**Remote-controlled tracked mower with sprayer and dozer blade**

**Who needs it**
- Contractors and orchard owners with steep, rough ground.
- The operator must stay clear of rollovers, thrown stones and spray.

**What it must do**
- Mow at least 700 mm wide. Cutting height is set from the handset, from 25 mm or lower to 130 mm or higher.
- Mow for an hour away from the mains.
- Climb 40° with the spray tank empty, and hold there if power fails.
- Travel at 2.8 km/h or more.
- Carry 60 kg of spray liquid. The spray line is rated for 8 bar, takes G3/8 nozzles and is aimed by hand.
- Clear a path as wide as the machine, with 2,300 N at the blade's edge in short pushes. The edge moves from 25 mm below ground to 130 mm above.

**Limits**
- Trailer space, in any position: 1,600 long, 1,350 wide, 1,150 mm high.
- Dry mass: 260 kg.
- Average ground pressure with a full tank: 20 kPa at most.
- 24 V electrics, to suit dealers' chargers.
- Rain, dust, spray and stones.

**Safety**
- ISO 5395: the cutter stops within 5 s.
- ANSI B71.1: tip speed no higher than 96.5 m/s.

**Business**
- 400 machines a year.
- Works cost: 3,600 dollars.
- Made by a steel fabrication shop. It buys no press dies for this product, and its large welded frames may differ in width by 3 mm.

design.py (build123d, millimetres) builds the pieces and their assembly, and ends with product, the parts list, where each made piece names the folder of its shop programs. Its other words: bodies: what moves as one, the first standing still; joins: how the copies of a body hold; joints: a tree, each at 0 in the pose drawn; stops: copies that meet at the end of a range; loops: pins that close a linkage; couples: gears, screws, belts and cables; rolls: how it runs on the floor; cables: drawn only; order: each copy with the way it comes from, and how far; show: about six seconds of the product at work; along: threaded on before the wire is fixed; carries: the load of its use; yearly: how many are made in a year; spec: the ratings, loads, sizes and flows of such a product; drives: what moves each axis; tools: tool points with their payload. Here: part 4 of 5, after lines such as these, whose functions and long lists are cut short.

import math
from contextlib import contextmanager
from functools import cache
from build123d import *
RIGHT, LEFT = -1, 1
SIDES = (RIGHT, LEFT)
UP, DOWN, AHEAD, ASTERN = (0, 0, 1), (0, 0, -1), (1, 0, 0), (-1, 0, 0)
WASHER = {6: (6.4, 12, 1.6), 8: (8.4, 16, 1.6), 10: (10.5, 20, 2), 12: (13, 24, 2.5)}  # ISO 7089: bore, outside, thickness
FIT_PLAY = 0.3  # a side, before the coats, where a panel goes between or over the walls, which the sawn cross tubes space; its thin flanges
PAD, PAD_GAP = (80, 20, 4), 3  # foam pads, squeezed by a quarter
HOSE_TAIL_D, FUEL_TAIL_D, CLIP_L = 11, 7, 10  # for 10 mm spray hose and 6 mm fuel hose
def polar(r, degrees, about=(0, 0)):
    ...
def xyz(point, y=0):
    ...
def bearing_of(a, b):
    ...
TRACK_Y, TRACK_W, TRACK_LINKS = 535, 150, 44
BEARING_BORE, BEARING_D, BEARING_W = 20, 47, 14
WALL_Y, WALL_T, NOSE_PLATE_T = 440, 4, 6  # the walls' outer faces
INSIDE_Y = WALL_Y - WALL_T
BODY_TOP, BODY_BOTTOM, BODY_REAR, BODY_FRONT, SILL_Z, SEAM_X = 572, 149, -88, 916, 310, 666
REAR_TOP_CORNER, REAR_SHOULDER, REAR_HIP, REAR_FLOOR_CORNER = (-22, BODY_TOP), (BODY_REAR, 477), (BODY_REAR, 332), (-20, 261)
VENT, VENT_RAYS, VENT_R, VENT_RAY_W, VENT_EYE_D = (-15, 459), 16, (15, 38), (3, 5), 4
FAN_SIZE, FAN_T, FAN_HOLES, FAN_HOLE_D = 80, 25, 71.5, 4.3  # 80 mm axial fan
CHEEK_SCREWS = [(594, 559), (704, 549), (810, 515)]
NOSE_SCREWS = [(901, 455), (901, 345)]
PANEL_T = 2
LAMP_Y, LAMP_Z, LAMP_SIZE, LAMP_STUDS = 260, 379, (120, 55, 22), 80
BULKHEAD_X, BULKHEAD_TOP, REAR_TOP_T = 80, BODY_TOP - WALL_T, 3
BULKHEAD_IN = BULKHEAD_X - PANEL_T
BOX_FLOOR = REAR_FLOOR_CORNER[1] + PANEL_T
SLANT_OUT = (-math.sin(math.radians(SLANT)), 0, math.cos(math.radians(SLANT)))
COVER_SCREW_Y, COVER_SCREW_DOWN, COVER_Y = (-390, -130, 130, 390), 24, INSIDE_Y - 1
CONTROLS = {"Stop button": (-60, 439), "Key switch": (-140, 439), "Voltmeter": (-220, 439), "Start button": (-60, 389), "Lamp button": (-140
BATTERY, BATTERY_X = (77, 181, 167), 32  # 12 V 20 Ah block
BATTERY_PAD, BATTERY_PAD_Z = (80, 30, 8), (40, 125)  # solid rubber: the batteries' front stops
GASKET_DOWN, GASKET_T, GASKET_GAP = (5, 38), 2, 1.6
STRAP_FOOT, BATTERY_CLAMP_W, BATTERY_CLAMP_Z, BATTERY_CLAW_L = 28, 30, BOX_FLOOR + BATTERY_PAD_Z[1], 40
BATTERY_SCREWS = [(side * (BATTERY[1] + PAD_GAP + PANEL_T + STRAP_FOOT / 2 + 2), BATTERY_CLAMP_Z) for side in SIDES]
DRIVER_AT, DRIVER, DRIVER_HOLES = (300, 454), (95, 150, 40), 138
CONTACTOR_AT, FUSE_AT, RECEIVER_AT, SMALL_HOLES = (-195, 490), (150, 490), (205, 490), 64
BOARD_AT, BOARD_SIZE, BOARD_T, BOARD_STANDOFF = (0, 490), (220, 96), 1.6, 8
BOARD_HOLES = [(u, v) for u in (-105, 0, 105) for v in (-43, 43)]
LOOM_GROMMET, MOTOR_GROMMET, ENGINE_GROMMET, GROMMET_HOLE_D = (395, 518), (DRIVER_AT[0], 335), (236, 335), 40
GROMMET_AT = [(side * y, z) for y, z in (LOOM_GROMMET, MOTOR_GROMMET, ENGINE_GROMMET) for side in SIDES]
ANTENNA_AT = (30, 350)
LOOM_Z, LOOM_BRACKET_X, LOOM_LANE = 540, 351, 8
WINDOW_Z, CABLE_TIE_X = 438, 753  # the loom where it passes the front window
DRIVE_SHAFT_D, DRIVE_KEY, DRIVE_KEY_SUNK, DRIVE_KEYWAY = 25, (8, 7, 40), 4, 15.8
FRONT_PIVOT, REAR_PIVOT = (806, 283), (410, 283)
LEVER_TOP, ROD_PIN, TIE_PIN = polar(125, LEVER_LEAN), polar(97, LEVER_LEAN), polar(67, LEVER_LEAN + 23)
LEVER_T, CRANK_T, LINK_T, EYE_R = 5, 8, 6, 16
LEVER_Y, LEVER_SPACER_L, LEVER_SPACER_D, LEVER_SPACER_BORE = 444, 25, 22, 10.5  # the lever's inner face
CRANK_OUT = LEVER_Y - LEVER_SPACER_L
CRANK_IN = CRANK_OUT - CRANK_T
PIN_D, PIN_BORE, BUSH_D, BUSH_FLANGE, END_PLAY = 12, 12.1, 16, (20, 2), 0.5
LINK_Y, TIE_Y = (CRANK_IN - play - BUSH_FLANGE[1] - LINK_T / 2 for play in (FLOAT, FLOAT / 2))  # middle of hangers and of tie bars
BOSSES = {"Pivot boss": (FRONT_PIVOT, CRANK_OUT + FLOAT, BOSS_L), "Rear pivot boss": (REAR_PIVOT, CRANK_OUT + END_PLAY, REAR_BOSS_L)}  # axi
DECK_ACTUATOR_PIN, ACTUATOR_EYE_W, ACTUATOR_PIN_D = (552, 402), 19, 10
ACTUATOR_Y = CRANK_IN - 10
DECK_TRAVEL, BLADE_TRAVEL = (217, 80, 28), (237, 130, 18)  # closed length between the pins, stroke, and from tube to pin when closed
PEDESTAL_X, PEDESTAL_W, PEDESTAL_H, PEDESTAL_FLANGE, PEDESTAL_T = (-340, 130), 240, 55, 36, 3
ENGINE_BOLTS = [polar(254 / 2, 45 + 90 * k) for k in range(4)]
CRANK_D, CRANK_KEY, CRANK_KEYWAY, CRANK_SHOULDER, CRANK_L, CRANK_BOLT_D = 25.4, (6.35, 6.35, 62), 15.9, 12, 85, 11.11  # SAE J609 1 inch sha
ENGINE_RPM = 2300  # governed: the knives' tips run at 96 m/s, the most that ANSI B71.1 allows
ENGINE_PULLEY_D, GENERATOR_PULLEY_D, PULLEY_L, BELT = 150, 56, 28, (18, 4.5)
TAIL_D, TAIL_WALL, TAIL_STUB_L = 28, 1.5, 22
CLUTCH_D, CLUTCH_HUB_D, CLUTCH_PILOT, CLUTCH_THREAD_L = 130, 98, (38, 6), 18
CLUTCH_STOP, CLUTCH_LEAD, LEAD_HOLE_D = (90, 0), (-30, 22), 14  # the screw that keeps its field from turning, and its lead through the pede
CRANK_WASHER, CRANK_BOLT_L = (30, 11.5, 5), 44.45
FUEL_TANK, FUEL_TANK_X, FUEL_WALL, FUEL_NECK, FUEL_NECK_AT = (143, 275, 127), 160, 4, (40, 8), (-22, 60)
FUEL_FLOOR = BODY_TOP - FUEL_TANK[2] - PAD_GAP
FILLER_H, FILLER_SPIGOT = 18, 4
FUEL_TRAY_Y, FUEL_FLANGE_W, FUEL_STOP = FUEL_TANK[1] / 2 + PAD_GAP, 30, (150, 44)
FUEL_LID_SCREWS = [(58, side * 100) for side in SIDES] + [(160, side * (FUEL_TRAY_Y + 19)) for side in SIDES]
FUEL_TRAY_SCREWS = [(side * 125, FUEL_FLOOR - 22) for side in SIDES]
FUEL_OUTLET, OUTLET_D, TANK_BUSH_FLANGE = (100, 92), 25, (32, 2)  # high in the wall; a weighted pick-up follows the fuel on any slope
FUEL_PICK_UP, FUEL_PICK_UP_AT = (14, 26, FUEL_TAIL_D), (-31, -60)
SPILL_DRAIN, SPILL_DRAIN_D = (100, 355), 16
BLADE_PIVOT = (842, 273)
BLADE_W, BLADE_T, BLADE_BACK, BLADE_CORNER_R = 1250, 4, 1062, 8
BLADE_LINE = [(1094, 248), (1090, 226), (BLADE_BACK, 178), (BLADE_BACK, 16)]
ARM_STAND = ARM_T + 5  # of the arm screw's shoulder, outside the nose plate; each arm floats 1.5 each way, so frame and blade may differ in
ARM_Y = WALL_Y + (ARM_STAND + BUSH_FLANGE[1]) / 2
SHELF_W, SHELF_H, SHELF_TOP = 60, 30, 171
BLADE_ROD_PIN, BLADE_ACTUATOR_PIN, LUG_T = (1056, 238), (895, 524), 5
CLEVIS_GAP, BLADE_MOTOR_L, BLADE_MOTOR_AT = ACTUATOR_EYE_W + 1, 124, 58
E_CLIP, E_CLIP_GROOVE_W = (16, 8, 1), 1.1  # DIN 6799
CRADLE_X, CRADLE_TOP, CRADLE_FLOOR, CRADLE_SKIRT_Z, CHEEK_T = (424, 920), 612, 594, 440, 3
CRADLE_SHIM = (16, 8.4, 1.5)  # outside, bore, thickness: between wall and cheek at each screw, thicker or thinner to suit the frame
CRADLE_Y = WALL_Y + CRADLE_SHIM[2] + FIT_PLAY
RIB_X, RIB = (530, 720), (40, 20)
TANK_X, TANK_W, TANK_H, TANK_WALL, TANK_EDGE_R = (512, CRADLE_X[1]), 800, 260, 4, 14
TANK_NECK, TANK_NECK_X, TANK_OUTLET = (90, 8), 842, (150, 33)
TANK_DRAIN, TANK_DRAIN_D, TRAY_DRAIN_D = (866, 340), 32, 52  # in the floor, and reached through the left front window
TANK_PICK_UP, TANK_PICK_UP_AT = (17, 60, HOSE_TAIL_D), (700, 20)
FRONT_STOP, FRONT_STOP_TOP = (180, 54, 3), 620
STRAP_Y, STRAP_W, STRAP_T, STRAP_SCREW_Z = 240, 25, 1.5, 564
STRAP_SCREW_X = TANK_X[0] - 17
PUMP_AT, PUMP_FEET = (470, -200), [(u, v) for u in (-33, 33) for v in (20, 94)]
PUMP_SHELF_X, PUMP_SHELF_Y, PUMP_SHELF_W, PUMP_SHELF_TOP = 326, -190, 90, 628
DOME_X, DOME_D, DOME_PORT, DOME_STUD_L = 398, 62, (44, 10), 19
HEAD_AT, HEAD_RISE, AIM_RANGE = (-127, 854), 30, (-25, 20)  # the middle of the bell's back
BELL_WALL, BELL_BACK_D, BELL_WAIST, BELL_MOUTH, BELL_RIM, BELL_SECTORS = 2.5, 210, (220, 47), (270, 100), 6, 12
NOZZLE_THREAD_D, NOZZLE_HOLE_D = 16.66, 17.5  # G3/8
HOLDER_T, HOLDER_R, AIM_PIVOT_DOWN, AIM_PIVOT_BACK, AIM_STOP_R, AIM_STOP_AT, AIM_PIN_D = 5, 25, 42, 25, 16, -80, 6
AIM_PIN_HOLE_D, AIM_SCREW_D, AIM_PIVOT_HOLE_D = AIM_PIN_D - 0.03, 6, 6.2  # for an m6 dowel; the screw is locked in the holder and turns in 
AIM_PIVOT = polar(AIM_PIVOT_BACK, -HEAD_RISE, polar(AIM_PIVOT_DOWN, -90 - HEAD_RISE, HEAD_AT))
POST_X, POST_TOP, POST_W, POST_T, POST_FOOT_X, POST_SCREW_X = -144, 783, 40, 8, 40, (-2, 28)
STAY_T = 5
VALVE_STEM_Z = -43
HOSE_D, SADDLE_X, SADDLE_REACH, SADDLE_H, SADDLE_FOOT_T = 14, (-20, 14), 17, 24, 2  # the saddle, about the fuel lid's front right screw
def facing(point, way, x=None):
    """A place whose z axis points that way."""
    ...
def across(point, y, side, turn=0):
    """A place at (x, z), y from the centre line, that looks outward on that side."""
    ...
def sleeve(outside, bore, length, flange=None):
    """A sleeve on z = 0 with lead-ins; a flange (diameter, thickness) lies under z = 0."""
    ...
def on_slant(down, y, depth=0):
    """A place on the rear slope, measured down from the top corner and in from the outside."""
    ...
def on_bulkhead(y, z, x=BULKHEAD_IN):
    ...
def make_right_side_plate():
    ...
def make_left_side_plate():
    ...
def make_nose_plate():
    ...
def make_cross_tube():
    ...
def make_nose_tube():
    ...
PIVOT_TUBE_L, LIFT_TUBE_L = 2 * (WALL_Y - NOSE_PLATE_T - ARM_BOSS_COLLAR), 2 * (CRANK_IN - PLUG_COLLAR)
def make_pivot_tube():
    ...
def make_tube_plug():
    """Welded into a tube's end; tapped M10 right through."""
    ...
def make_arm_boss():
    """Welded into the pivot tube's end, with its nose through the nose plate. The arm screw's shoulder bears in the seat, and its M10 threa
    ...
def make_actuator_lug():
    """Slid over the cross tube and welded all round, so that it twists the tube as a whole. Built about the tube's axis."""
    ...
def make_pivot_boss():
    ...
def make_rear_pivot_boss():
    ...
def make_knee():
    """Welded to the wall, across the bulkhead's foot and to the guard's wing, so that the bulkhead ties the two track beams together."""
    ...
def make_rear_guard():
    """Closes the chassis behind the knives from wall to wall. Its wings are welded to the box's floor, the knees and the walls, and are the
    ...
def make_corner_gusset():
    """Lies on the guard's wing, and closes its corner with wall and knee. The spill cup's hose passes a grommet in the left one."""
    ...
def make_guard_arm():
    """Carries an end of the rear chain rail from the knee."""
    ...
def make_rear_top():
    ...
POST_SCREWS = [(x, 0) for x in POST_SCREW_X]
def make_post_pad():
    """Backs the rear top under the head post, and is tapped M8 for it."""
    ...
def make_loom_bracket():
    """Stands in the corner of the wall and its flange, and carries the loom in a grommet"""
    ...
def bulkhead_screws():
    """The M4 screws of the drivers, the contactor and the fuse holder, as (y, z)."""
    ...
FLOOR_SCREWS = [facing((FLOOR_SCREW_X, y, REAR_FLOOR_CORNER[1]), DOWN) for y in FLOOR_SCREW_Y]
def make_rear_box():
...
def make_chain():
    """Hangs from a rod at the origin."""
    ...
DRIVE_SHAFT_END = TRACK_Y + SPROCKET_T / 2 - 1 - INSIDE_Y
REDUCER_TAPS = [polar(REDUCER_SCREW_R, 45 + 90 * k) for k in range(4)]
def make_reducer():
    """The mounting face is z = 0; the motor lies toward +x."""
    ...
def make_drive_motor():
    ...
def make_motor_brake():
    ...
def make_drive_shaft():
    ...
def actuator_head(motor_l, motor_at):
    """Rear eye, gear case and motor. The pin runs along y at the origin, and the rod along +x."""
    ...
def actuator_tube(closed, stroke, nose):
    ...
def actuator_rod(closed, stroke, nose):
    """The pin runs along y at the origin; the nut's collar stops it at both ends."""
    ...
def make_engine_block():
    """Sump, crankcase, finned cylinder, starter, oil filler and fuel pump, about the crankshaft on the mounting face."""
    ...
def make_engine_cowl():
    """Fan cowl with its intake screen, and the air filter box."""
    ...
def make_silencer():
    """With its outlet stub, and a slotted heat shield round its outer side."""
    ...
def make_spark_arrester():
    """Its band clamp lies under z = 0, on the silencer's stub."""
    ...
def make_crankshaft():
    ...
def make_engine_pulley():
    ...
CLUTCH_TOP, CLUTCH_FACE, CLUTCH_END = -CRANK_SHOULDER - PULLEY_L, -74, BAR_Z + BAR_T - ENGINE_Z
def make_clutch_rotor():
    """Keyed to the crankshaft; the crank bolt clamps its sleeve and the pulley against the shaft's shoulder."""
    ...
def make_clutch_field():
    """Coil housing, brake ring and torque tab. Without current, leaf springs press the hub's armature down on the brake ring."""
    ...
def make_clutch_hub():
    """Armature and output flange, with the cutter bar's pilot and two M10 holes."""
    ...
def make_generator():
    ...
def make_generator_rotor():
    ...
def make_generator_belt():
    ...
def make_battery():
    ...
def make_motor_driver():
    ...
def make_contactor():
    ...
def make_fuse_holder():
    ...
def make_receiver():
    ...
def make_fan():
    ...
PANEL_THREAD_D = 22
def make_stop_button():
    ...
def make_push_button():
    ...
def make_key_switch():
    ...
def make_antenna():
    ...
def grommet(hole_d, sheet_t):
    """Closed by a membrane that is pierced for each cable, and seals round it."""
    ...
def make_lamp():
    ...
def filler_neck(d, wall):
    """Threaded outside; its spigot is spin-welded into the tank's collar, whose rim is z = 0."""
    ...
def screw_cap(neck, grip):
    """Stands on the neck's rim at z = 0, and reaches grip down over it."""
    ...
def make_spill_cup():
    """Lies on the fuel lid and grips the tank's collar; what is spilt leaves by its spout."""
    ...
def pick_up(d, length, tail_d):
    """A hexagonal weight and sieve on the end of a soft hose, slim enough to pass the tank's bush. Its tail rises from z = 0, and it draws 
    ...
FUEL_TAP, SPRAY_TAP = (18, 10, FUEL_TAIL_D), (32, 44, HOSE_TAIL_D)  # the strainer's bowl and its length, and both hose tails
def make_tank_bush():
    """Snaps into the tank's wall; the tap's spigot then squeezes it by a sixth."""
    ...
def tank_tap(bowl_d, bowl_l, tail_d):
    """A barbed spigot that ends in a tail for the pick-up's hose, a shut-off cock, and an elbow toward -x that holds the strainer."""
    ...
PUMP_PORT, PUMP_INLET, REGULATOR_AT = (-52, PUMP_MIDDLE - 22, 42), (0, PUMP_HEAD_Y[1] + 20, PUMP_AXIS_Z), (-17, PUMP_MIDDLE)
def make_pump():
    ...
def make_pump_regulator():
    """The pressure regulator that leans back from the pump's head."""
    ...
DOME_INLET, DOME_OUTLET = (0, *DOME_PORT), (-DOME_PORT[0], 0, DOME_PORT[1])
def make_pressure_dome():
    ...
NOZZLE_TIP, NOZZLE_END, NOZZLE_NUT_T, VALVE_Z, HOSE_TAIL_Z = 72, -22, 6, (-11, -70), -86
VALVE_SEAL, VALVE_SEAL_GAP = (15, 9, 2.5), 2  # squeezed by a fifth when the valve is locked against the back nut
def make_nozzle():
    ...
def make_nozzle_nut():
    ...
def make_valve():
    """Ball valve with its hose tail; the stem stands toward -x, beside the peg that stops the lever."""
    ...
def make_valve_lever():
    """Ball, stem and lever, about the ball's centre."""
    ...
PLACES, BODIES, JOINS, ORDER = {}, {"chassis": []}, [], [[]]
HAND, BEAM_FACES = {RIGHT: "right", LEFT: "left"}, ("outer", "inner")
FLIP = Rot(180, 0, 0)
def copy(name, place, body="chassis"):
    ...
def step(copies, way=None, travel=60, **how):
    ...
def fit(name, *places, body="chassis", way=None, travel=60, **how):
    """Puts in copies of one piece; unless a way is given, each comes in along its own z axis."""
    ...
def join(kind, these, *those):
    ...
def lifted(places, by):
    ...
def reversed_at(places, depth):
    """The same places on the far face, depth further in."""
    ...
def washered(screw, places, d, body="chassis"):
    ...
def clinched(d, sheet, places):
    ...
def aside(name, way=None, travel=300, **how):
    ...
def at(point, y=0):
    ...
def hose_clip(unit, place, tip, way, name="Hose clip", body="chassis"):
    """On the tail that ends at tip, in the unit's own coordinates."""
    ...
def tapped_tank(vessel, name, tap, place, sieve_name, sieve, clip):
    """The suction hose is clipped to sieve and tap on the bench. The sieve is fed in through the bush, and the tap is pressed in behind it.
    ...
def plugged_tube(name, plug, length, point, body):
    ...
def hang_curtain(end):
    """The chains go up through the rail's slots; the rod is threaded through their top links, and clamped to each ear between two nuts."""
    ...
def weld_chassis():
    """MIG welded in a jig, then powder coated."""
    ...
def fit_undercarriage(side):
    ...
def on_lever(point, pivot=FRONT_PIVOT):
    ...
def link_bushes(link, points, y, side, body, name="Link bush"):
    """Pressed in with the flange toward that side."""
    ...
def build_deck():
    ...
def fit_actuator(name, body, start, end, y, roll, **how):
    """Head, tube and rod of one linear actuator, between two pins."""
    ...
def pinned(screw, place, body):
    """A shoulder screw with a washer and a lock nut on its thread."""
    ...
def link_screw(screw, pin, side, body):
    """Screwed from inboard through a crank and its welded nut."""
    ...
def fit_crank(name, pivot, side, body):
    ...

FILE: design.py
def fit_lift():
    for side in SIDES:
        hand, inward = HAND[side], (0, -side, 0)
        for boss, (pivot, y, length) in BOSSES.items():
            join("press", fit("Wall bush", across(pivot, y + length, side) * FLIP, way=(0, side, 0), travel=30), f"{boss}-{SIDES.index(side) + 1}")
        fit_crank("Rear crank", REAR_PIVOT, side, f"{hand} rear crank")
        fit("Rear pivot screw", across(REAR_PIVOT, LEVER_Y, side), body=f"{hand} rear crank", travel=45)
        fit_crank("Front crank", FRONT_PIVOT, side, "lift frame")
        fit("Lever spacer", *[across(on_lever(p), CRANK_OUT, side) for p in (LEVER_TOP, ROD_PIN)], body="lift frame")
        fit("Lever", at(FRONT_PIVOT, side * (LEVER_Y + LEVER_T / 2)), body="lift frame", way=(0, side, 0))
        fit("Front pivot screw", across(FRONT_PIVOT, LEVER_Y + LEVER_T, side), body="lift frame", travel=50)
        for pivot, body in ((FRONT_PIVOT, "lift frame"), (REAR_PIVOT, f"{hand} rear crank")):
            fit("Crank nut", across(pivot, CRANK_IN, side) * FLIP, body=body, travel=15)
        tie_pins = [on_lever(TIE_PIN), on_lever(TIE_PIN, REAR_PIVOT)]
        with aside(f"{hand} tie bar", inward, 60):
            tie = fit("Tie bar", at(tie_pins[0], side * TIE_Y), body=f"{hand} tie bar")
            link_bushes(*tie, tie_pins, side * TIE_Y, side, f"{hand} tie bar")
        for pin, body in zip(tie_pins, ("lift frame", f"{hand} rear crank")):
            link_screw("Link screw", pin, side, body)
    with aside("lift tube", AHEAD, 200):
        plugged_tube("Lift tube", "Tube plug", LIFT_TUBE_L, on_lever(LEVER_TOP), "lift frame")
    for side in SIDES:
        hand = HAND[side]
        washered("Lever screw", [across(on_lever(LEVER_TOP), LEVER_Y + LEVER_T, side)], 10, "lift frame")
        fit_actuator("Deck", f"{hand} lift", DECK_ACTUATOR_PIN, on_lever(ROD_PIN), side * ACTUATOR_Y, 180 * (side == LEFT), path=[[0, -side * 60, 0], [-100, 0, 0], [0, 0, 250]])
        pinned("Post pin", across(DECK_ACTUATOR_PIN, WALL_Y, side), "chassis")
        fit("Post set screw", PLACES["Actuator post"][SIDES.index(side)] * POST_SET_SCREW, travel=10)
        face = across(on_lever(ROD_PIN), LEVER_Y + LEVER_T, side)
        fit("Washer M10", face, body="lift frame", travel=15)
        pinned("Rod pin", face * Pos(0, 0, WASHER[10][2]), "lift frame")
    with aside("deck", DOWN, 450):  # the chassis stands on trestles for this
        build_deck()
    for side in SIDES:
        for pin, body in zip(HANGER_PINS, ("lift frame", f"{HAND[side]} rear crank")):
            link_screw("Hanger screw", pin, side, body)


def fit_batteries():
    """They go in last and come out first, straight along the floor and under all the fixed wiring."""
    join("glue", fit("Battery pad", *[on_bulkhead(y, BOX_FLOOR + z) for y in BATTERY_Y for z in BATTERY_PAD_Z], travel=20), "Rear box-1")
    for y in BATTERY_Y:
        fit("Battery", Pos(BATTERY_X, y, BOX_FLOOR), way=ASTERN, travel=200)
    with aside("battery clamp", ASTERN, 200):
        clamp = fit("Battery clamp", Pos())
        pads = [facing((BATTERY_X - PAD[1], y, BATTERY_TOP + PAD_GAP), DOWN, (0, 1, 0)) for y in BATTERY_Y]
        pads += [facing((BATTERY_X + 2, side * (BATTERY[1] + PAD_GAP), BATTERY_CLAMP_Z), (0, -side, 0)) for side in SIDES]
        join("glue", fit("Foam pad", *pads, travel=15), *clamp)
    fit("Panel screw", *lifted([on_bulkhead(*p) for p in BATTERY_SCREWS], PANEL_T), travel=200)


def fit_electrics():
    for n, side in enumerate(SIDES, 1):
        join("snap", fit("Grommet", facing((LOOM_BRACKET_X, side * LOOM_GROMMET[0], LOOM_Z), ASTERN), travel=15), f"Loom bracket-{n}")
    join("snap", fit("Grommet", *[on_bulkhead(y, z, BULKHEAD_X - PANEL_T / 2) for y, z in GROMMET_AT], travel=15), "Rear box-1")
    fit("Motor driver", *[on_bulkhead(side * DRIVER_AT[0], DRIVER_AT[1]) for side in SIDES], travel=200)
    fit("Contactor", on_bulkhead(*CONTACTOR_AT), travel=200)
    fit("Fuse holder", on_bulkhead(*FUSE_AT), travel=200)
    fit("Unit screw", *lifted([on_bulkhead(*p) for p in bulkhead_screws()], 3), travel=14)
    join("glue", fit("Receiver", on_bulkhead(*RECEIVER_AT), travel=200), "Rear box-1")
    board = on_bulkhead(*BOARD_AT, BULKHEAD_IN - BOARD_STANDOFF)
    fit("Control board", board, path=[[-40, 0, 0], [0, 0, -10], [-160, 0, 0]])
    fit("Board screw", *[board * Pos(u, v, BOARD_T) for u, v in BOARD_HOLES], travel=10)
    for side in SIDES:
        fit("Fan", across(VENT, INSIDE_Y, side) * FLIP, way=ASTERN, travel=130)
        corners = [across(polar(FAN_HOLES / math.sqrt(2), 45 + 90 * k, VENT), WALL_Y, side) for k in range(4)]
        fit("Fan screw", *corners, travel=40)
        fit("Lock nut M4", *reversed_at(corners, WALL_T + FAN_T), travel=12)
    antenna = Pos(*ANTENNA_AT, BODY_TOP)
    fit("Antenna", antenna)
    fit("Panel nut", *reversed_at([antenna], REAR_TOP_T), travel=45)
    with aside("nose panel", AHEAD, 80):
        fit("Nose panel", Pos())
        lamps = [facing((BODY_FRONT, side * LAMP_Y, LAMP_Z), AHEAD) for side in SIDES]
        fit("Lamp", *lamps)
        fit("Lock nut M6", *reversed_at([lamp * Pos(end * LAMP_STUDS / 2, 0, 0) for lamp in lamps for end in (-1, 1)], PANEL_T), travel=15)
    fit("Cable tie", facing((CABLE_TIE_X, RIGHT * LOOM_GROMMET[0], WINDOW_Z), AHEAD), in_place="tied")
    faces = [across(NOSE_SCREWS[1], WALL_Y, side) for side in SIDES]
    washered("Nose screw", faces, 8)
    fit("Lock nut M8", *reversed_at(faces, WALL_T + FIT_PLAY + PANEL_T), travel=20)


FUEL_COCK = facing((FUEL_TANK_X + FUEL_TANK[0] / 2, FUEL_OUTLET[0], FUEL_FLOOR + PAD_GAP + FUEL_OUTLET[1]), AHEAD, UP)
FUEL_SIEVE = facing((FUEL_TANK_X + FUEL_PICK_UP_AT[0], FUEL_PICK_UP_AT[1], FUEL_FLOOR + PAD_GAP + FUEL_WALL + FUEL_PICK_UP[0] / 2), AHEAD)
SADDLE = Pos(*FUEL_LID_SCREWS[2], BODY_TOP + PANEL_T)
SPILL = Pos(FUEL_TANK_X + FUEL_NECK_AT[0], FUEL_NECK_AT[1], BODY_TOP + PANEL_T)


def fit_fuel_tank():
    join("snap", fit("Drain grommet", Pos(*SPILL_DRAIN, REAR_FLOOR_CORNER[1] + PANEL_T / 2), travel=15), "Corner gusset-2")
    with aside("fuel tray", UP, 200):
        tray = fit("Fuel tray", Pos())
        clinched(6, *tray, reversed_at([Pos(*p, BODY_TOP) for p in FUEL_LID_SCREWS[2:]] + [on_bulkhead(*p, BULKHEAD_X) for p in FUEL_TRAY_SCREWS], PANEL_T))
        z, across_machine = FUEL_FLOOR + FUEL_STOP[1] - 12, (0, 1, 0)
        pads = [Pos(FUEL_TANK_X - 8, side * 90, FUEL_FLOOR) for side in SIDES] + [facing((FUEL_TANK_X - 8, side * FUEL_TRAY_Y, z), (0, -side, 0)) for side in SIDES]
        pads += [facing((FUEL_TANK_X + end * (FUEL_TANK[0] / 2 + PAD_GAP), 0, z), (-end, 0, 0), across_machine) for end in (-1, 1)]
        join("glue", fit("Foam pad", *pads, travel=10), *tray)
    fit("Panel screw", *[on_bulkhead(*p) for p in FUEL_TRAY_SCREWS], travel=14)
    base = Pos(FUEL_TANK_X, 0, FUEL_FLOOR + PAD_GAP)
    rim = base * Pos(*FUEL_NECK_AT, FUEL_TANK[2] + FUEL_NECK[1])
    with aside("fuel tank", UP, 160):
        fuel = fit("Fuel tank", base)
        join("weld", fit("Fuel filler", rim, travel=10), *fuel)
        tapped_tank(*fuel, "Fuel cock", FUEL_TAP, FUEL_COCK, "Fuel pick-up", FUEL_SIEVE, "Fuel clip")
    fit("Fuel lid", Pos(0, 0, BODY_TOP + PANEL_T / 2))
    fit("Hose saddle", SADDLE, travel=30)
    fit("Panel screw", *[Pos(*p, BODY_TOP + PANEL_T) for p in FUEL_LID_SCREWS if p != FUEL_LID_SCREWS[2]], travel=14)
    fit("Cover screw", SADDLE * Pos(0, 0, SADDLE_FOOT_T), travel=16)
    join("press", fit("Spill cup", SPILL, travel=30), *fuel)
    fit("Fuel cap", rim * Pos(0, 0, FILLER_H), travel=30)


def fit_blade():
    fit_actuator("Blade", "blade", BLADE_ACTUATOR_PIN, BLADE_ROD_PIN, 0, 0, way=AHEAD, travel=200)
    pinned("Clevis pin", across(BLADE_ACTUATOR_PIN, CLEVIS_W / 2, RIGHT), "chassis")
    with aside("blade", AHEAD, 260):
        blade = fit("Dozer blade", Pos(), body="blade")
        strip = fit("Wear strip", facing((BLADE_BACK + BLADE_T, 0, BLADE_LINE[-1][1]), AHEAD, (0, 1, 0)), body="blade", way=AHEAD)
        shelf = fit("Blade shelf", Pos(BLADE_BACK - SHELF_W / 2, 0, SHELF_TOP - SHELF_H / 2), body="blade", way=ASTERN)
        arms = fit("Push arm", *[Pos(0, side * ARM_Y, 0) for side in SIDES], body="blade", way=ASTERN, travel=100)
        lugs = fit("Blade lug", *[Pos(0, side * (CLEVIS_GAP + LUG_T) / 2, 0) for side in SIDES], body="blade", way=ASTERN, travel=100)
        ribs = fit("Blade rib", *[Pos(0, side * ARM_Y, 0) for side in SIDES], body="blade", way=DOWN, travel=130)
        join("weld", strip + shelf + arms + lugs + ribs, *blade)
        join("weld", arms + lugs, *shelf)
        for side, arm, rib in zip(SIDES, arms, ribs):
            join("weld", [rib], arm)
            link_bushes(arm, [BLADE_PIVOT], side * ARM_Y, -side, "blade", "Arm bush")
    fit("Arm screw", *[across(BLADE_PIVOT, WALL_Y + ARM_STAND, side) for side in SIDES], travel=50)
    pin = across(BLADE_ROD_PIN, -CLEVIS_W / 2, LEFT, -90)
    shear = fit("Shear pin", pin, body="blade", way=(0, RIGHT, 0), travel=SHEAR_PIN_L + 3)
    fit("Washer M10", pin * Pos(0, 0, CLEVIS_W), body="blade", travel=15)
    join("snap", fit("E-clip", pin * Pos(0, 0, E_CLIP_Z), body="blade", way=UP, travel=14), *shear)


HEAD = facing((HEAD_AT[0], 0, HEAD_AT[1]), (-math.cos(math.radians(HEAD_RISE)), 0, math.sin(math.radians(HEAD_RISE))), (-math.sin(math.radians(HEAD_RISE)), 0, -math.cos(math.radians(HEAD_RISE))))
PUMP, DOME = Pos(*PUMP_AT, CRADLE_FLOOR), Pos(DOME_X, PUMP_SHELF_Y, PUMP_SHELF_TOP)
TANK_TAP = facing((TANK_X[0], TANK_OUTLET[0], CRADLE_FLOOR + TANK_OUTLET[1]), ASTERN)
TANK_SIEVE = facing((*TANK_PICK_UP_AT, CRADLE_FLOOR + TANK_WALL + TANK_PICK_UP[0] / 2), ASTERN)

def fit_sprayer():
    with aside("cradle", UP, 200):
        tray = fit("Cradle tray", Pos())
        ribs = fit("Cradle rib", *[Pos(x, 0, CRADLE_FLOOR - PANEL_T - RIB[1] / 2) for x in RIB_X], way=DOWN)
        cheeks = [fit("Cradle cheek", Pos(0, side * (CRADLE_Y + CHEEK_T / 2), 0), way=(0, side, 0))[0] for side in SIDES]
        join("weld", ribs + cheeks, *tray)
        w, h, t = FRONT_STOP
        for side, cheek in zip(SIDES, cheeks):
            join("weld", fit("Front stop", Pos(CRADLE_X[1] + t / 2, side * (CRADLE_Y + CHEEK_T - w / 2), FRONT_STOP_TOP - h / 2) * Rot(0, 0, 90), way=AHEAD), *tray, cheek)
        feet = [PUMP * Pos(*p) for p in PUMP_FEET]
        strap_screws = [p for side in SIDES for p in (Pos(STRAP_SCREW_X, side * STRAP_Y, CRADLE_FLOOR), facing((CRADLE_X[1], side * STRAP_Y, STRAP_SCREW_Z), AHEAD))]
        clinched(6, *tray, reversed_at(strap_screws + STOP_SCREW_PLACES, PANEL_T))
        clinched(4, *tray, reversed_at(feet, PANEL_T))
        with aside("pump shelf", ASTERN, 40):
            clinched(6, *fit("Pump shelf", Pos(0, PUMP_SHELF_Y, 0)), reversed_at(shelf_screws(PUMP_SHELF_Y), PANEL_T))
            dome = fit("Pressure dome", DOME)
            fit("Lock nut M12", *reversed_at([DOME], PANEL_T), travel=30)
            hose_clip(*dome, DOME, DOME_INLET, (0, 1, 0))
            hose_clip(*dome, DOME, DOME_OUTLET, ASTERN)
        fit("Panel screw", *lifted(shelf_screws(PUMP_SHELF_Y), PANEL_T), travel=14)
        pump = fit("Pump", PUMP, travel=100)
        hose_clip(*pump, PUMP, PUMP_INLET, (0, 1, 0))
        hose_clip(*pump, PUMP, PUMP_PORT, (0, -1, 0))
        fit("Unit screw", *lifted(feet, 4), travel=14)
        fit("Pump regulator", PUMP, travel=20)
    for side in SIDES:
        fit("Cradle shim", *[across(p, WALL_Y, side) for p in (*CHEEK_SCREWS, NOSE_SCREWS[0])], way=DOWN)  # slipped up between wall and cheek
        washered("Cheek screw", [across(p, CRADLE_Y + CHEEK_T, side) for p in CHEEK_SCREWS], 8)
        face = [across(NOSE_SCREWS[0], CRADLE_Y + CHEEK_T, side)]
        washered("Corner screw", face, 8)
        fit("Lock nut M8", *reversed_at(face, CHEEK_T + CRADLE_SHIM[2] + WALL_T + 2 * FIT_PLAY + PANEL_T), path=[[0, -side * 24, 0], [-60, 0, -14], [0, side * 60, 0]])
    floor = Pos(0, 0, CRADLE_FLOOR)
    with aside("spray tank", UP, 150):
        vessel, rim = fit("Spray tank", floor), floor * Pos(TANK_NECK_X, 0, TANK_H + TANK_NECK[1])
        drain = floor * Pos(*TANK_DRAIN) * FLIP
        join("weld", fit("Tank filler", rim, travel=10) + fit("Drain neck", drain, travel=10), *vessel)
        fit("Drain cap", drain * Pos(0, 0, FILLER_H), travel=30)
        tapped_tank(*vessel, "Tank outlet", SPRAY_TAP, TANK_TAP, "Tank pick-up", TANK_SIEVE, "Hose clip")
        fit("Tank cap", rim * Pos(0, 0, FILLER_H), travel=30)
    for stop in TANK_STOPS:
        fit("Tank stop", stop, path=[[round(3 * v) for v in Plane(stop).y_dir], [0, 0, 60]])
    fit("Panel screw", *lifted(STOP_SCREW_PLACES, PANEL_T), travel=14)
    fit("Tank strap", *[Pos(0, side * STRAP_Y, 0) for side in SIDES], travel=320)
    fit("Panel screw", *lifted(strap_screws, STRAP_T), travel=14)
    with aside("spray head", UP, 60):
        join("weld", fit("Head post", Pos()), *fit("Head stay", Pos(), way=(0, -1, 0)))
        with aside("bell", path=[[0, -7, 0], [-60, 0, 100]]):
            holder = fit("Bell holder", HEAD, body="head")
            join("press", fit("Stop pin", HEAD * across(AIM_STOP, STAY_T / 2 + HOLDER_T, LEFT) * FLIP, body="head", way=(0, -1, 0), travel=12), *holder)
            fit("Bell", HEAD, body="head", travel=30)
            fit("Nozzle", HEAD, body="head", travel=130)
            fit("Nozzle nut", HEAD * Pos(0, 0, -HOLDER_T) * FLIP, body="head", travel=25)
            fit("Valve seal", HEAD * Pos(0, 0, NOZZLE_END) * FLIP, body="head", travel=10)
            step([copy("Valve", HEAD, "head"), copy("Valve lever", HEAD * Pos(0, 0, VALVE_STEM_Z), "valve lever")], -Plane(HEAD).z_dir, 30)
            hose_clip("Valve-1", HEAD, (0, 0, HOSE_TAIL_Z), DOWN, body="head")
        face = across(AIM_PIVOT, STAY_T / 2 + HOLDER_T, RIGHT)
        fit("Aim screw", face, body="head", travel=30)
        back = reversed_at([face], STAY_T + HOLDER_T)
        fit("Wave washer", *back, body="head", travel=20)
        fit("Washer M6", *lifted(back, 0.5), body="head", travel=20)
        fit("Aim knob", *lifted(back, 0.5 + WASHER[6][2]), body="head", travel=20)
    fit("Head post screw", *[Pos(*p, BODY_TOP + POST_T) for p in POST_SCREWS], travel=25)


def close_rear_box():
    seat = on_slant(COVER_SCREW_DOWN, 0, PANEL_T + GASKET_GAP)
    join("glue", fit("Cover gasket", facing(seat.position, SLANT_OUT, (0, -1, 0)), travel=10), "Rear top-1")
    with aside("rear cover", ASTERN, 90):
        fit("Rear cover", Pos())
        for name, point in CONTROLS.items():
            fit(name, on_bulkhead(*point, BODY_REAR))
        fit("Panel nut", *reversed_at([on_bulkhead(*p, BODY_REAR) for p in CONTROLS.values()], PANEL_T), travel=45)
    fit("Cover screw", *[on_slant(COVER_SCREW_DOWN, y) for y in COVER_SCREW_Y], travel=16)
    fit("Panel screw", *lifted(FLOOR_SCREWS, PANEL_T), travel=14)


weld_chassis()
hang_curtain("rear")
for hand_side in SIDES:
    fit_undercarriage(hand_side)
fit_fuel_tank()
fit_lift()
for hand_side in SIDES:
    fit("Track", Pos(0, hand_side * TRACK_Y, 0), in_place="wound")  # an endless track, levered on from the side with the tensioner run back
fit_electrics()
fit_batteries()
fit_blade()
fit_sprayer()
close_rear_box()


def placed(name, piece=None):
    piece = piece or fastener(name)
    return [place * piece for place in PLACES[name]]


if __name__ == "__main__":
    assembly = Compound(children=[
        *placed("Right side plate", make_right_side_plate()),  # Right side plate
        *placed("Nose plate", make_nose_plate()),  # Nose plate
        *placed("Rear box", make_rear_box()),  # Rear box
        *placed("Rear top", make_rear_top()),  # Rear top
        *placed("Cross tube", make_cross_tube()),  # Cross tube
        *placed("Nose tube", make_nose_tube()),  # Nose tube
        *placed("Pivot tube", make_pivot_tube()),  # Pivot tube
        *placed("Tube plug", make_tube_plug()),  # Tube plug
        *placed("Arm boss", make_arm_boss()),  # Arm boss
        *placed("Left side plate", make_left_side_plate()),  # Left side plate
        *placed("Actuator lug", make_actuator_lug()),  # Actuator lug
        *placed("Post pad", make_post_pad()),  # Post pad
        *placed("Loom bracket", make_loom_bracket()),  # Loom bracket
        *placed("Pivot boss", make_pivot_boss()),  # Pivot boss
        *placed("Rear pivot boss", make_rear_pivot_boss()),  # Rear pivot boss
        *placed("Beam spacer", make_beam_spacer()),  # Beam spacer
        *placed("Spacer cap", make_spacer_cap()),  # Spacer cap
        *placed("Knee", make_knee()),  # Knee
        *placed("Rear guard", make_rear_guard()),  # Rear guard
        *placed("Corner gusset", make_corner_gusset()),  # Corner gusset
        *placed("Guard arm", make_guard_arm()),  # Guard arm
        *placed("Rear chain rail", make_chain_rail()),  # Rear chain rail
        *placed("Right track beam", make_right_track_beam()),  # Right track beam
        *placed("Left track beam", make_left_track_beam()),  # Left track beam
        *placed("Inner cheek", make_inner_cheek()),  # Inner cheek
        *placed("Bogie tube", make_bogie_tube()),  # Bogie tube
        *placed("Tension lug", make_tension_lug()),  # Tension lug
        *placed("Low gusset", make_low_gusset()),  # Low gusset
        *placed("Tall gusset", make_tall_gusset()),  # Tall gusset
        *placed("Standoff", ring(4.2, 3, BOARD_STANDOFF + PANEL_T)),  # Standoff
        *placed("Idler", make_idler()),  # Idler
        *placed("Bearing outer ring", sleeve(BEARING_D, 29.2, BEARING_W)),  # Bearing outer ring
        *placed("Bearing inner ring", ring(28.6, BEARING_BORE, BEARING_W)),  # Bearing inner ring
        *placed("Circlip", make_circlip()),  # Circlip
        *placed("Bearing spacer", make_bearing_spacer()),  # Bearing spacer
        *placed("Idler axle", make_idler_axle()),  # Idler axle
        *placed("Idler spacer", make_idler_spacer()),  # Idler spacer
        *placed("Tension block", make_tension_block()),  # Tension block
        *placed("Bogie bush", make_bogie_bush()),  # Bogie bush
        *placed("Grease nipple", make_grease_nipple()),  # Grease nipple
        *placed("Bogie axle", make_bogie_axle()),  # Bogie axle
        *placed("Road wheel", make_road_wheel()),  # Road wheel
        *placed("Bogie spacer", make_bogie_spacer()),  # Bogie spacer
        *placed("Rocker", make_rocker()),  # Rocker
        *placed("Reducer", make_reducer()),  # Reducer
        *placed("Drive motor", make_drive_motor()),  # Drive motor
        *placed("Motor brake", make_motor_brake()),  # Motor brake
        *placed("Drive shaft", make_drive_shaft()),  # Drive shaft
        *placed("Drive key", parallel_key(*DRIVE_KEY)),  # Drive key
        *placed("Sprocket hub", make_sprocket_hub()),  # Sprocket hub
        *placed("Sprocket", make_sprocket()),  # Sprocket
        *placed("Shaft washer", ring(*SHAFT_WASHER)),  # Shaft washer
        *placed("Fuel tray", make_fuel_tray()),  # Fuel tray
        *placed("Fuel tank", make_fuel_tank()),  # Fuel tank
        *placed("Fuel filler", filler_neck(FUEL_NECK[0], FUEL_WALL)),  # Fuel filler
        *placed("Tank bush", make_tank_bush()),  # Tank bush
        *placed("Fuel cock", tank_tap(*FUEL_TAP)),  # Fuel cock
        *placed("Fuel clip", ring(FUEL_TAIL_D + 5, FUEL_TAIL_D, CLIP_L)),  # Fuel clip
        *placed("Foam pad", pad(PAD)),  # Foam pad
        *placed("Fuel lid", make_fuel_lid()),  # Fuel lid
        *placed("Fuel cap", screw_cap(FUEL_NECK[0], 14)),  # Fuel cap
        *placed("Fuel pick-up", pick_up(*FUEL_PICK_UP)),  # Fuel pick-up
        *placed("Spill cup", make_spill_cup()),  # Spill cup
        *placed("Wall bush", sintered_bush("Wall bush")),  # Wall bush
        *placed("Rear crank", make_rear_crank()),  # Rear crank
        *placed("Front crank", make_front_crank()),  # Front crank
        *placed("Lever spacer", make_lever_spacer()),  # Lever spacer
        *placed("Lever", make_lever()),  # Lever
        *placed("Tie bar", make_tie_bar()),  # Tie bar
        *placed("Link bush", sintered_bush("Link bush")),  # Link bush
        *placed("Arm bush", sintered_bush("Arm bush")),  # Arm bush
        *placed("Lift tube", make_lift_tube()),  # Lift tube
        *placed("Actuator post", make_actuator_post()),  # Actuator post
        *placed("Deck actuator head", actuator_head(80, motor_at=0)),  # Deck actuator head
        *placed("Deck actuator tube", actuator_tube(*DECK_TRAVEL)),  # Deck actuator tube
        *placed("Deck actuator rod", actuator_rod(*DECK_TRAVEL)),  # Deck actuator rod
        *placed("Deck", make_deck()),  # Deck
        *placed("Deck skirt", make_deck_skirt()),  # Deck skirt
        *placed("Deck rib", make_deck_rib()),  # Deck rib
        *placed("Deck hanger", make_deck_hanger()),  # Deck hanger
        *placed("Chain rail", make_chain_rail()),  # Chain rail
        *placed("Chain", make_chain()),  # Chain
        *placed("Pedestal", make_pedestal()),  # Pedestal
        *placed("Engine block", make_engine_block()),  # Engine block
        *placed("Engine cowl", make_engine_cowl()),  # Engine cowl
        *placed("Silencer", make_silencer()),  # Silencer
        *placed("Spark arrester", make_spark_arrester()),  # Spark arrester
        *placed("Crankshaft", make_crankshaft()),  # Crankshaft
        *placed("Generator", make_generator()),  # Generator
        *placed("Generator rotor", make_generator_rotor()),  # Generator rotor
        *placed("Crank key", parallel_key(*CRANK_KEY)),  # Crank key
        *placed("Engine pulley", make_engine_pulley()),  # Engine pulley
        *placed("Generator belt", make_generator_belt()),  # Generator belt
        *placed("Cutter bar", make_cutter_bar()),  # Cutter bar
        *placed("Clutch field", make_clutch_field()),  # Clutch field
        *placed("Clutch rotor", make_clutch_rotor()),  # Clutch rotor
        *placed("Clutch hub", make_clutch_hub()),  # Clutch hub
        *placed("Knife", make_knife()),  # Knife
        *placed("Knife bush", make_knife_bush()),  # Knife bush
        *placed("Crank washer", ring(*CRANK_WASHER)),  # Crank washer
        *placed("Crank bolt", make_crank_bolt()),  # Crank bolt
        *placed("Track", make_track()),  # Track
        *placed("Battery", make_battery()),  # Battery
        *placed("Battery clamp", make_battery_clamp()),  # Battery clamp
        *placed("Battery pad", pad(BATTERY_PAD)),  # Battery pad
        *placed("Cover gasket", make_cover_gasket()),  # Cover gasket
        *placed("Grommet", grommet(GROMMET_HOLE_D, PANEL_T)),  # Grommet
        *placed("Lead grommet", grommet(LEAD_HOLE_D, PEDESTAL_T)),  # Lead grommet
        *placed("Drain grommet", grommet(SPILL_DRAIN_D, PANEL_T)),  # Drain grommet
        *placed("Motor driver", make_motor_driver()),  # Motor driver
        *placed("Contactor", make_contactor()),  # Contactor
        *placed("Fuse holder", make_fuse_holder()),  # Fuse holder
        *placed("Receiver", make_receiver()),  # Receiver
        *placed("Control board", make_control_board()),  # Control board
        *placed("Fan", make_fan()),  # Fan
        *placed("Antenna", make_antenna()),  # Antenna
        *placed("Panel nut", ring(28, PANEL_THREAD_D, 7)),  # Panel nut
        *placed("Nose panel", make_nose_panel()),  # Nose panel
        *placed("Lamp", make_lamp()),  # Lamp
        *placed("Cable tie", make_cable_tie()),  # Cable tie
        *placed("Hose saddle", make_hose_saddle()),  # Hose saddle
        *placed("Dozer blade", make_dozer_blade()),  # Dozer blade
        *placed("Wear strip", make_wear_strip()),  # Wear strip
        *placed("Blade shelf", make_blade_shelf()),  # Blade shelf
        *placed("Blade rib", make_blade_rib()),  # Blade rib
        *placed("Push arm", make_push_arm()),  # Push arm
        *placed("Blade lug", make_blade_lug()),  # Blade lug
        *placed("Shear pin", make_shear_pin()),  # Shear pin
        *placed("E-clip", make_e_clip()),  # E-clip
        *placed("Blade actuator head", actuator_head(BLADE_MOTOR_L, BLADE_MOTOR_AT)),  # Blade actuator head
        *placed("Blade actuator tube", actuator_tube(*BLADE_TRAVEL)),  # Blade actuator tube
        *placed("Blade actuator rod", actuator_rod(*BLADE_TRAVEL)),  # Blade actuator rod
        *placed("Cradle tray", make_cradle_tray()),  # Cradle tray
        *placed("Cradle rib", make_cradle_rib()),  # Cradle rib
        *placed("Cradle cheek", make_cradle_cheek()),  # Cradle cheek
        *placed("Tank stop", make_tank_stop()),  # Tank stop
        *placed("Front stop", make_front_stop()),  # Front stop
        *placed("Cradle shim", ring(*CRADLE_SHIM)),  # Cradle shim
        *placed("Pump shelf", make_pump_shelf()),  # Pump shelf
        *placed("Pump", make_pump()),  # Pump
        *placed("Pump regulator", make_pump_regulator()),  # Pump regulator
        *placed("Pressure dome", make_pressure_dome()),  # Pressure dome
        *placed("Spray tank", make_spray_tank()),  # Spray tank
        *placed("Tank filler", filler_neck(TANK_NECK[0], TANK_WALL)),  # Tank filler
        *placed("Tank outlet", tank_tap(*SPRAY_TAP)),  # Tank outlet
        *placed("Hose clip", ring(HOSE_TAIL_D + 6, HOSE_TAIL_D, CLIP_L)),  # Hose clip
        *placed("Tank cap", screw_cap(TANK_NECK[0], 16)),  # Tank cap
        *placed("Tank pick-up", pick_up(*TANK_PICK_UP)),  # Tank pick-up
        *placed("Drain neck", filler_neck(TANK_DRAIN_D, TANK_WALL)),  # Drain neck
        *placed("Drain cap", screw_cap(TANK_DRAIN_D, 14)),  # Drain cap
        *placed("Tank strap", make_tank_strap()),  # Tank strap
        *placed("Head post", make_head_post()),  # Head post
        *placed("Head stay", make_head_stay()),  # Head stay
        *placed("Bell holder", make_bell_holder()),  # Bell holder
        *placed("Stop pin", make_stop_pin()),  # Stop pin
        *placed("Bell", make_bell()),  # Bell
        *placed("Nozzle", make_nozzle()),  # Nozzle
        *placed("Nozzle nut", make_nozzle_nut()),  # Nozzle nut
        *placed("Valve", make_valve()),  # Valve
        *placed("Valve lever", make_valve_lever()),  # Valve lever
        *placed("Valve seal", ring(*VALVE_SEAL)),  # Valve seal
        *placed("Aim knob", make_aim_knob()),  # Aim knob
        *placed("Wave washer", ring(12, 6.4, 0.5)),  # Wave washer
        *placed("Rear cover", make_rear_cover()),  # Rear cover
        *placed("Stop button", make_stop_button()),  # Stop button
        *placed("Key switch", make_key_switch()),  # Key switch
        *placed("Voltmeter", make_push_button()),  # Voltmeter
        *placed("Start button", make_push_button()),  # Start button
        *placed("Lamp button", make_push_button()),  # Lamp button
        *placed("Charge socket", make_push_button()),  # Charge socket
        *placed("Clinch nut M6"),  # Clinch nut M6
        *placed("Clinch nut M4"),  # Clinch nut M4
        *placed("Axle washer"),  # Axle washer
        *placed("Axle screw"),  # Axle screw
        *placed("Tension bolt"),  # Tension bolt
        *placed("Tension nut"),  # Tension nut
        *placed("Tension axle screw"),  # Tension axle screw
        *placed("Washer M10"),  # Washer M10
        *placed("Reducer screw"),  # Reducer screw
        *placed("Sprocket screw"),  # Sprocket screw
        *placed("Shaft screw"),  # Shaft screw
        *placed("Panel screw"),  # Panel screw
        *placed("Rear pivot screw"),  # Rear pivot screw
        *placed("Front pivot screw"),  # Front pivot screw
        *placed("Link screw"),  # Link screw
        *placed("Hanger screw"),  # Hanger screw
        *placed("Post set screw"),  # Post set screw
        *placed("Lever screw"),  # Lever screw
        *placed("Washer M8"),  # Washer M8
        *placed("Post pin"),  # Post pin
        *placed("Rod pin"),  # Rod pin
        *placed("Lock nut M8"),  # Lock nut M8
        *placed("Chain rod"),  # Chain rod
        *placed("Rod nut"),  # Rod nut
        *placed("Lock nut M6"),  # Lock nut M6
        *placed("Engine bolt"),  # Engine bolt
        *placed("Generator bolt"),  # Generator bolt
        *placed("Deck bolt"),  # Deck bolt
        *placed("Clutch stop screw"),  # Clutch stop screw
        *placed("Bar bolt"),  # Bar bolt
        *placed("Knife bolt"),  # Knife bolt
        *placed("Lock nut M12"),  # Lock nut M12
        *placed("Unit screw"),  # Unit screw
        *placed("Board screw"),  # Board screw
        *placed("Nose screw"),  # Nose screw
        *placed("Clevis pin"),  # Clevis pin
        *placed("Cheek nut"),  # Cheek nut
        *placed("Crank nut"),  # Crank nut
        *placed("Weld nut"),  # Weld nut
        *placed("Arm screw"),  # Arm screw
        *placed("Fan screw"),  # Fan screw
        *placed("Lock nut M4"),  # Lock nut M4
        *placed("Corner screw"),  # Corner screw
        *placed("Cover screw"),  # Cover screw
        *placed("Cheek screw"),  # Cheek screw
        *placed("Aim screw"),  # Aim screw
        *placed("Washer M6"),  # Washer M6
        *placed("Head post screw"),  # Head post screw
    ])


# ======== The product
ORANGE, BLACK, GREY, ZINC, BRONZE = "#f53b05 paint", "#2c2c2f paint", "#55565a paint", "zinc steel", "bronze"
MILD, STRONG, SHEET = "mild steel S235", "structural steel S355", "steel DC01"
MADE = {
    (STRONG, ORANGE): ["Right side plate", "Left side plate", "Rear top", "Cross tube", "Actuator lug"],
    (MILD, ORANGE): ["Nose plate", "Nose tube", "Pivot tube", "Pivot boss", "Rear pivot boss", "Beam spacer", "Post pad", "Right track beam", "Left track beam", "Inner cheek", "Bogie tube", "Tension lug",
                     "Low gusset", "Tall gusset", "Cradle cheek", "Cradle rib", "Spacer cap", "Knee", "Actuator post", "Arm boss", "Front stop", "Rear guard", "Corner gusset", "Guard arm", "Rear chain rail"],
    (SHEET, ORANGE): ["Rear box", "Rear cover", "Nose panel", "Cradle tray", "Fuel tray", "Fuel lid", "Loom bracket", "Tank stop"],
    (STRONG, BLACK): ["Dozer blade", "Blade rib", "Head post", "Head stay"],
    (MILD, BLACK): ["Tube plug", "Lift tube", "Deck", "Deck skirt", "Deck rib", "Deck hanger", "Chain rail", "Pedestal", "Blade shelf", "Blade lug", "Tension block"],
    (STRONG, GREY): ["Push arm", "Bell holder"],
    (MILD, GREY): ["Rocker", "Lever", "Front crank", "Rear crank", "Tie bar"],
    (SHEET, BLACK): ["Tank strap", "Battery clamp", "Pump shelf"],
    (STRONG, ZINC): ["Bearing spacer", "Idler spacer", "Bogie spacer", "Cutter bar"],
    ("free-cutting steel 11SMnPb30", ZINC): ["Lever spacer", "Shear pin"],
    ("steel C45", ZINC): ["Idler axle", "Bogie axle"],
    ("steel C45", "blackened steel"): ["Knife bush"],
    ("steel C45", BLACK): ["Sprocket hub"],
    ("steel C45", GREY): ["Sprocket"],
    ("wear steel 450 HB", BLACK): ["Knife", "Wear strip"],
    ("phosphor bronze", BRONZE): ["Bogie bush"],
    ("cast iron", "#b4aeab paint"): ["Idler"],
    ("cast iron", BLACK): ["Road wheel"],
    ("HDPE", "#f3f0ed plastic"): ["Spray tank"],
    ("HDPE", "black plastic"): ["Fuel tank"],
    ("PP", "#e8261c plastic"): ["Bell"],
    ("FR4", "green plastic"): ["Control board"],
}


def thread(male, d, pitch, z0, z1, centre=(0, 0)):
    return {"male": male, "d": d, "pitch": pitch, "from": [*centre, z0], "to": [*centre, z1]}


def unit(name, finish, material, grams, *threads, **more):
    return {"bought": name, "finish": finish, "material": material, "grams": grams, **({"threads": list(threads)} if threads else {}), **more}


GEARMOTOR = "brushless geared motor 24 V 1000 W, 36:1, parallel shaft, with Hall sensors and spring-applied brake"
ENGINE = f"petrol engine 452 cc 16 hp, vertical shaft, governed at {ENGINE_RPM} rpm, with shielded silencer, pulse fuel pump, 24 V starter motor and low-oil switch"
CLUTCH = "electromagnetic blade brake clutch 24 V 50 W, 80 N m, with spring-applied brake 12 N m, 1 inch keyed bore"
GENERATOR = "permanent-magnet generator 28 V 80 A with rectifier, regulator and pulley"
DECK_ACTUATOR = f"linear actuator 24 V 3 A 1500 N, closed length {DECK_TRAVEL[0]}, stroke {DECK_TRAVEL[1]}, self-locking lead screw, limit switches"
BLADE_ACTUATOR = f"linear actuator 24 V 5 A 6000 N, 12000 N static, 5 mm/s, closed length {BLADE_TRAVEL[0]}, stroke {BLADE_TRAVEL[1]}, self-locking lead screw, limit switches, thermal cut-out"
SPRAY_PUMP = "diaphragm pump 24 V 80 W, 8 l/min open flow, with pressure switch at 8 bar"
BALL_VALVE = "ball valve G3/8 with lever and 10 mm hose tail"
ALLOY, PLASTIC, DARK, RED = "aluminium A380", "PA6-GF30", "black plastic", "#d8231b plastic"
PANEL_THREAD = thread(True, PANEL_THREAD_D, 1, 0, -16)
G38_PITCH = 1.337
BOUGHT = {
    "Track": unit("rubber track 150 x 53 x 44 with steel cores", "#343234 rubber", "rubber NR", 11500),
    "Bearing outer ring": unit("BEARING 6204 2RS", "steel", "steel", 76), "Bearing inner ring": unit("BEARING 6204 2RS", "steel", "steel", 30),
    "Circlip": unit("circlip DIN 472 47 x 1.75", "blackened steel", "spring steel", 7, flexible=True),
    "Reducer": unit(GEARMOTOR, "aluminium", ALLOY, 3600, *[thread(False, 10, 1.5, 0, -22, p) for p in REDUCER_TAPS]),
    "Drive motor": unit(GEARMOTOR, "#1d1a1b paint", "steel", 5400), "Motor brake": unit(GEARMOTOR, "aluminium", ALLOY, 1200),
    "Drive shaft": unit(GEARMOTOR, "steel", "steel", 1300, thread(False, 10, 1.5, DRIVE_SHAFT_END, DRIVE_SHAFT_END - 28)),
    "Drive key": unit("parallel key DIN 6885 A 8 x 7 x 40", "steel", "steel C45", 17),
    **{name: unit(f"oil-soaked sintered flanged bush {PIN_D} x {BUSH_D} x {length}", BRONZE, "sintered bronze", round(0.6 * length + 2)) for name, length in BUSH_LENGTHS.items()},
    "Grease nipple": unit("grease nipple DIN 71412 A M6", ZINC, "steel", 2, thread(True, 6, 1, 0, -NIPPLE_THREAD_L)),
    "Shaft washer": unit("hardened shaft end washer 10.5 x 30 x 5", ZINC, "steel", 24),
    "Engine block": unit(ENGINE, "aluminium", ALLOY, 22000, *[thread(False, 10, 1.5, 0, 28, p) for p in ENGINE_BOLTS]),
    "Engine cowl": unit(ENGINE, DARK, PLASTIC, 2200), "Silencer": unit(ENGINE, "blackened steel", "steel", 1800),
    "Crankshaft": unit(ENGINE, "steel", "steel", 6000, thread(False, CRANK_BOLT_D, 1.27, -CRANK_L, 36 - CRANK_L)),
    "Crank key": unit("parallel key 1/4 x 1/4 x 62", "steel", "steel C45", 19),
    "Clutch field": unit(CLUTCH, ZINC, "steel", 1300), "Clutch rotor": unit(CLUTCH, "steel", "steel", 850),
    "Clutch hub": unit(CLUTCH, ZINC, "steel", 1350, *[thread(False, 10, 1.5, CLUTCH_END, CLUTCH_END + CLUTCH_THREAD_L, p) for p in BAR_SCREWS]),
    "Spark arrester": unit(f"spark arrester and diffuser for a {TAIL_D} mm pipe, with band clamp", "stainless steel", "stainless steel 304", 70),
    "Crank washer": unit("hardened washer 7/16 inch, 30 x 5", ZINC, "steel", 24),
    "Crank bolt": unit("hexagon bolt 7/16-20 UNF x 1 3/4 inch, grade 8", ZINC, "steel", 45, thread(True, CRANK_BOLT_D, 1.27, 0, -CRANK_BOLT_L)),
    "Engine pulley": unit(f"poly-V pulley 5PK {ENGINE_PULLEY_D} mm, 1 inch keyed bore", "blackened steel", "steel", 1200),
    "Generator": unit(GENERATOR, "aluminium", ALLOY, 2900), "Generator rotor": unit(GENERATOR, "steel", "steel", 1600),
    "Generator belt": unit("poly-V belt 5PK 860", "black rubber", "rubber EPDM", 80),
    "Chain": unit("welded chain DIN 763 4 x 32, three links", ZINC, "steel", 26),

    **{f"{name} actuator {part}": unit(model, finish, material, grams)
       for name, model, tube, head in (("Deck", DECK_ACTUATOR, "aluminium", 900), ("Blade", BLADE_ACTUATOR, "#8b8b90 paint", 1600))
       for part, finish, material, grams in (("head", "#3a3a3d paint", ALLOY, head), ("tube", tube, "aluminium 6063-T6", 220), ("rod", "chrome", "stainless steel 304", 280))},
    "Battery": unit("lead-acid battery 12 V 20 Ah", DARK, "ABS", 6000),
    "Motor driver": unit("brushless motor driver 24 V 50 A, 85 A peak, potted, with brake output", "aluminium", ALLOY, 650),
    "Contactor": unit("DC contactor 200 A, 24 V coil", DARK, PLASTIC, 320),
    "Fuse holder": unit("fuse box with 150 A, 100 A, 20 A and 10 A fuses", DARK, PLASTIC, 90),
    "Receiver": unit("radio receiver 2.4 GHz, 10 channels, 5 V, fail-safe", DARK, "ABS", 20),
    "Antenna": unit("puck antenna 2.4 GHz", DARK, "ASA", 60, PANEL_THREAD),
    "Fan": unit("fan 80 x 25, 24 V 2 W, IP55, with dust mesh", DARK, "PBT-GF30", 80),  # both blow inward, and the air leaves by the louvres
    "Foam pad": unit("self-adhesive NBR foam pad 80 x 20 x 4", "black rubber", "foam", 1),
    "Battery pad": unit("self-adhesive rubber buffer 80 x 30 x 8", "black rubber", "rubber NBR", 24),
    "Cover gasket": unit("self-adhesive EPDM strip 33 x 2, cut and punched", "black rubber", "rubber EPDM", 65),
    "Tank bush": unit(f"tank bush for a {OUTLET_D} mm hole", "black rubber", "rubber NBR", 3),
    "Hose clip": unit("ear clip for 10 mm hose", "stainless steel", "stainless steel 304", 5), "Fuel clip": unit("ear clip for 6 mm hose", "stainless steel", "stainless steel 304", 3),
    "Lamp": unit("LED work lamp 24 V 18 W", "clear", "PC", 240, *[thread(True, 6, 1, 0, -12, (side * LAMP_STUDS / 2, 0)) for side in SIDES]),
    "Stop button": unit("emergency stop button 22 mm, two break contacts", RED, PLASTIC, 60, PANEL_THREAD),
    "Key switch": unit("key switch 22 mm, 20 A", DARK, PLASTIC, 60, PANEL_THREAD),
    "Voltmeter": unit("voltmeter 22 mm, 6 to 100 V", DARK, PLASTIC, 25, PANEL_THREAD),
    "Start button": unit("push button 22 mm", "#1f8a3c plastic", PLASTIC, 40, PANEL_THREAD),
    "Lamp button": unit("push button 22 mm", "#1f8a3c plastic", PLASTIC, 40, PANEL_THREAD),
    "Charge socket": unit("charging socket 22 mm, 24 V 5 A, with cap", DARK, PLASTIC, 30, PANEL_THREAD),
    "Panel nut": unit("ring nut M22 x 1", DARK, PLASTIC, 3, thread(False, PANEL_THREAD_D, 1, 0, 7)),
    "Grommet": unit("membrane grommet for a 40 mm hole", "black rubber", "rubber EPDM", 5), "Lead grommet": unit("membrane grommet for a 14 mm hole", "black rubber", "rubber EPDM", 1),
    "Drain grommet": unit("membrane grommet for a 16 mm hole", "black rubber", "rubber NBR", 1),
    "Cable tie": unit("cable tie 4.8 mm", RED, "PA6", 1, flexible=True),
    "Hose saddle": unit("hose saddle for 14 mm hose, one M6 screw", DARK, "PA6", 13),
    "Standoff": {"bought": "STANDOFF M3x10"},
    "Cradle shim": unit("shim ring 8.4 x 16 x 1.5, from a set in steps of 0.5", ZINC, "steel", 2),
    "Fuel cock": unit("push-in fuel cock with filter and two 6 mm hose tails", DARK, "PA6", 30),
    "Fuel filler": unit("spin-weld filler neck 40 x 3", "black plastic", "HDPE", 12, thread(True, FUEL_NECK[0], 3, FILLER_H - 1, 1)),
    "Fuel cap": unit("vented fuel cap 40 x 3", DARK, "PA6", 20, thread(False, FUEL_NECK[0], 3, -14, 0)),
    "Fuel pick-up": unit("weighted fuel pick-up with sieve, 14 x 26", "brass", "brass CW617N", 33),
    "Spill cup": unit("spill cup with drain for a 40 mm filler neck", "black rubber", "rubber NBR", 15),
    "Tank outlet": unit("push-in tank outlet with shut-off cock, strainer and two 10 mm hose tails", DARK, "PP", 60),
    "Tank pick-up": unit("weighted suction foot with sieve, 17 x 60", "stainless steel", "stainless steel 316", 95),
    "Drain neck": unit("spin-weld neck 32 x 3", "#f3f0ed plastic", "HDPE", 9, thread(True, TANK_DRAIN_D, 3, FILLER_H - 1, 1)),
    "Drain cap": unit("drain cap 32 x 3 with seal", DARK, "PP", 12, thread(False, TANK_DRAIN_D, 3, -14, 0)),
    "Tank filler": unit("spin-weld filler neck S90 x 4", "#f3f0ed plastic", "HDPE", 30, thread(True, TANK_NECK[0], 4, FILLER_H - 1, 1)),
    "Tank cap": unit("vented tank cap S90 x 4", "#f3f0ed plastic", "PP", 70, thread(False, TANK_NECK[0], 4, -16, 0)),
    "Pump": unit(SPRAY_PUMP, "#4a403d plastic", PLASTIC, 1540, thread(False, 12, 1.5, 62, 50, REGULATOR_AT)),
    "Pump regulator": unit("pressure regulator 2 to 8 bar, M12 x 1.5", "white plastic", "PP", 80, thread(True, 12, 1.5, 62, 53, REGULATOR_AT)),
    "Pressure dome": unit("pressure chamber 0.1 l, 10 bar", "#1f4fc4 plastic", PLASTIC, 150, thread(True, 12, 1.75, 0, -DOME_STUD_L)),
    "Nozzle": unit("adjustable cone nozzle G3/8, 2 mm jet", "brass", "brass CW617N", 190, thread(True, NOZZLE_THREAD_D, G38_PITCH, BELL_WALL, NOZZLE_END)),
    "Nozzle nut": unit("back nut G3/8", "chrome", "brass CW617N", 16, thread(False, NOZZLE_THREAD_D, G38_PITCH, 0, NOZZLE_NUT_T)),
    "Valve": unit(BALL_VALVE, "stainless steel", "stainless steel 316", 170, thread(False, NOZZLE_THREAD_D, G38_PITCH, VALVE_Z[0], NOZZLE_END - VALVE_SEAL_GAP)),
    "Valve lever": unit(BALL_VALVE, RED, "stainless steel 316", 50),
    "Valve seal": unit("flat seal G3/8, 15 x 9 x 2.5", "black rubber", "rubber FKM", 0.5),
    "Aim knob": unit("star knob DIN 6336, 32 mm, M6", DARK, PLASTIC, 12, thread(False, AIM_SCREW_D, 1, 0, KNOB_THREAD_L)),
    "Stop pin": {"bought": f"ISO2338 {AIM_PIN_D}x{HOLDER_T + STAY_T}"}, "Wave washer": {"bought": "DIN137 M6"}, "E-clip": {"bought": f"DIN6799 {E_CLIP[1]}"},
    **{name: {"bought": f"{kind} M{d}" + "".join(f"x{n}" for n in length), "finish": "blackened steel" if name in ("Lever screw", "Tension bolt", "Fan screw", "Cheek nut", "Weld nut") else ZINC} for name, (kind, d, *length) in STANDARD.items()},
    **{name: unit(f"shoulder screw ISO 7379 {d} x {length}", ZINC, "alloy steel 42CrMo4", round(0.0062 * d * d * (length + 30)),
                  thread(True, SHOULDER[d][2], {8: 1.25, 10: 1.5}[SHOULDER[d][2]], -length, -length - SHOULDER[d][3])) for name, (d, length) in SHOULDER_SCREWS.items()},
}
PIECES = {name: {"folder": name.lower().replace(" ", "_"), "material": material, "finish": finish} for (material, finish), names in MADE.items() for name in names} | BOUGHT
PIECES["Rear chain rail"]["folder"] = PIECES["Chain rail"]["folder"]


def hinge(name, on, moves, point, axis=(0, 1, 0), **more):
    return {"name": name, "type": "hinge", "on": on, "moves": moves, "at": list(point), "axis": list(axis), **more}


def actuator_joints(body, start, end, y, closed, stroke):
    """The actuator swings on its rear eye; its self-locking screw holds the rod."""
    out = math.dist(start, end) - closed
    return [hinge(f"{body} actuator", "chassis", f"{body} actuator", xyz(start, y)),
            {"name": f"{body} rod", "type": "slide", "on": f"{body} actuator", "moves": f"{body} rod", "at": xyz(end, y), "axis": xyz(polar(1, bearing_of(start, end))), "range": [-out, stroke - out],
             "holds_by": [BODIES[f"{body} actuator"][-1], *BODIES[f"{body} rod"]]}]


def pin_loop(a, b, point, y):
    return {"between": [a, b], "at": xyz(point, y), "axis": [0, 1, 0]}
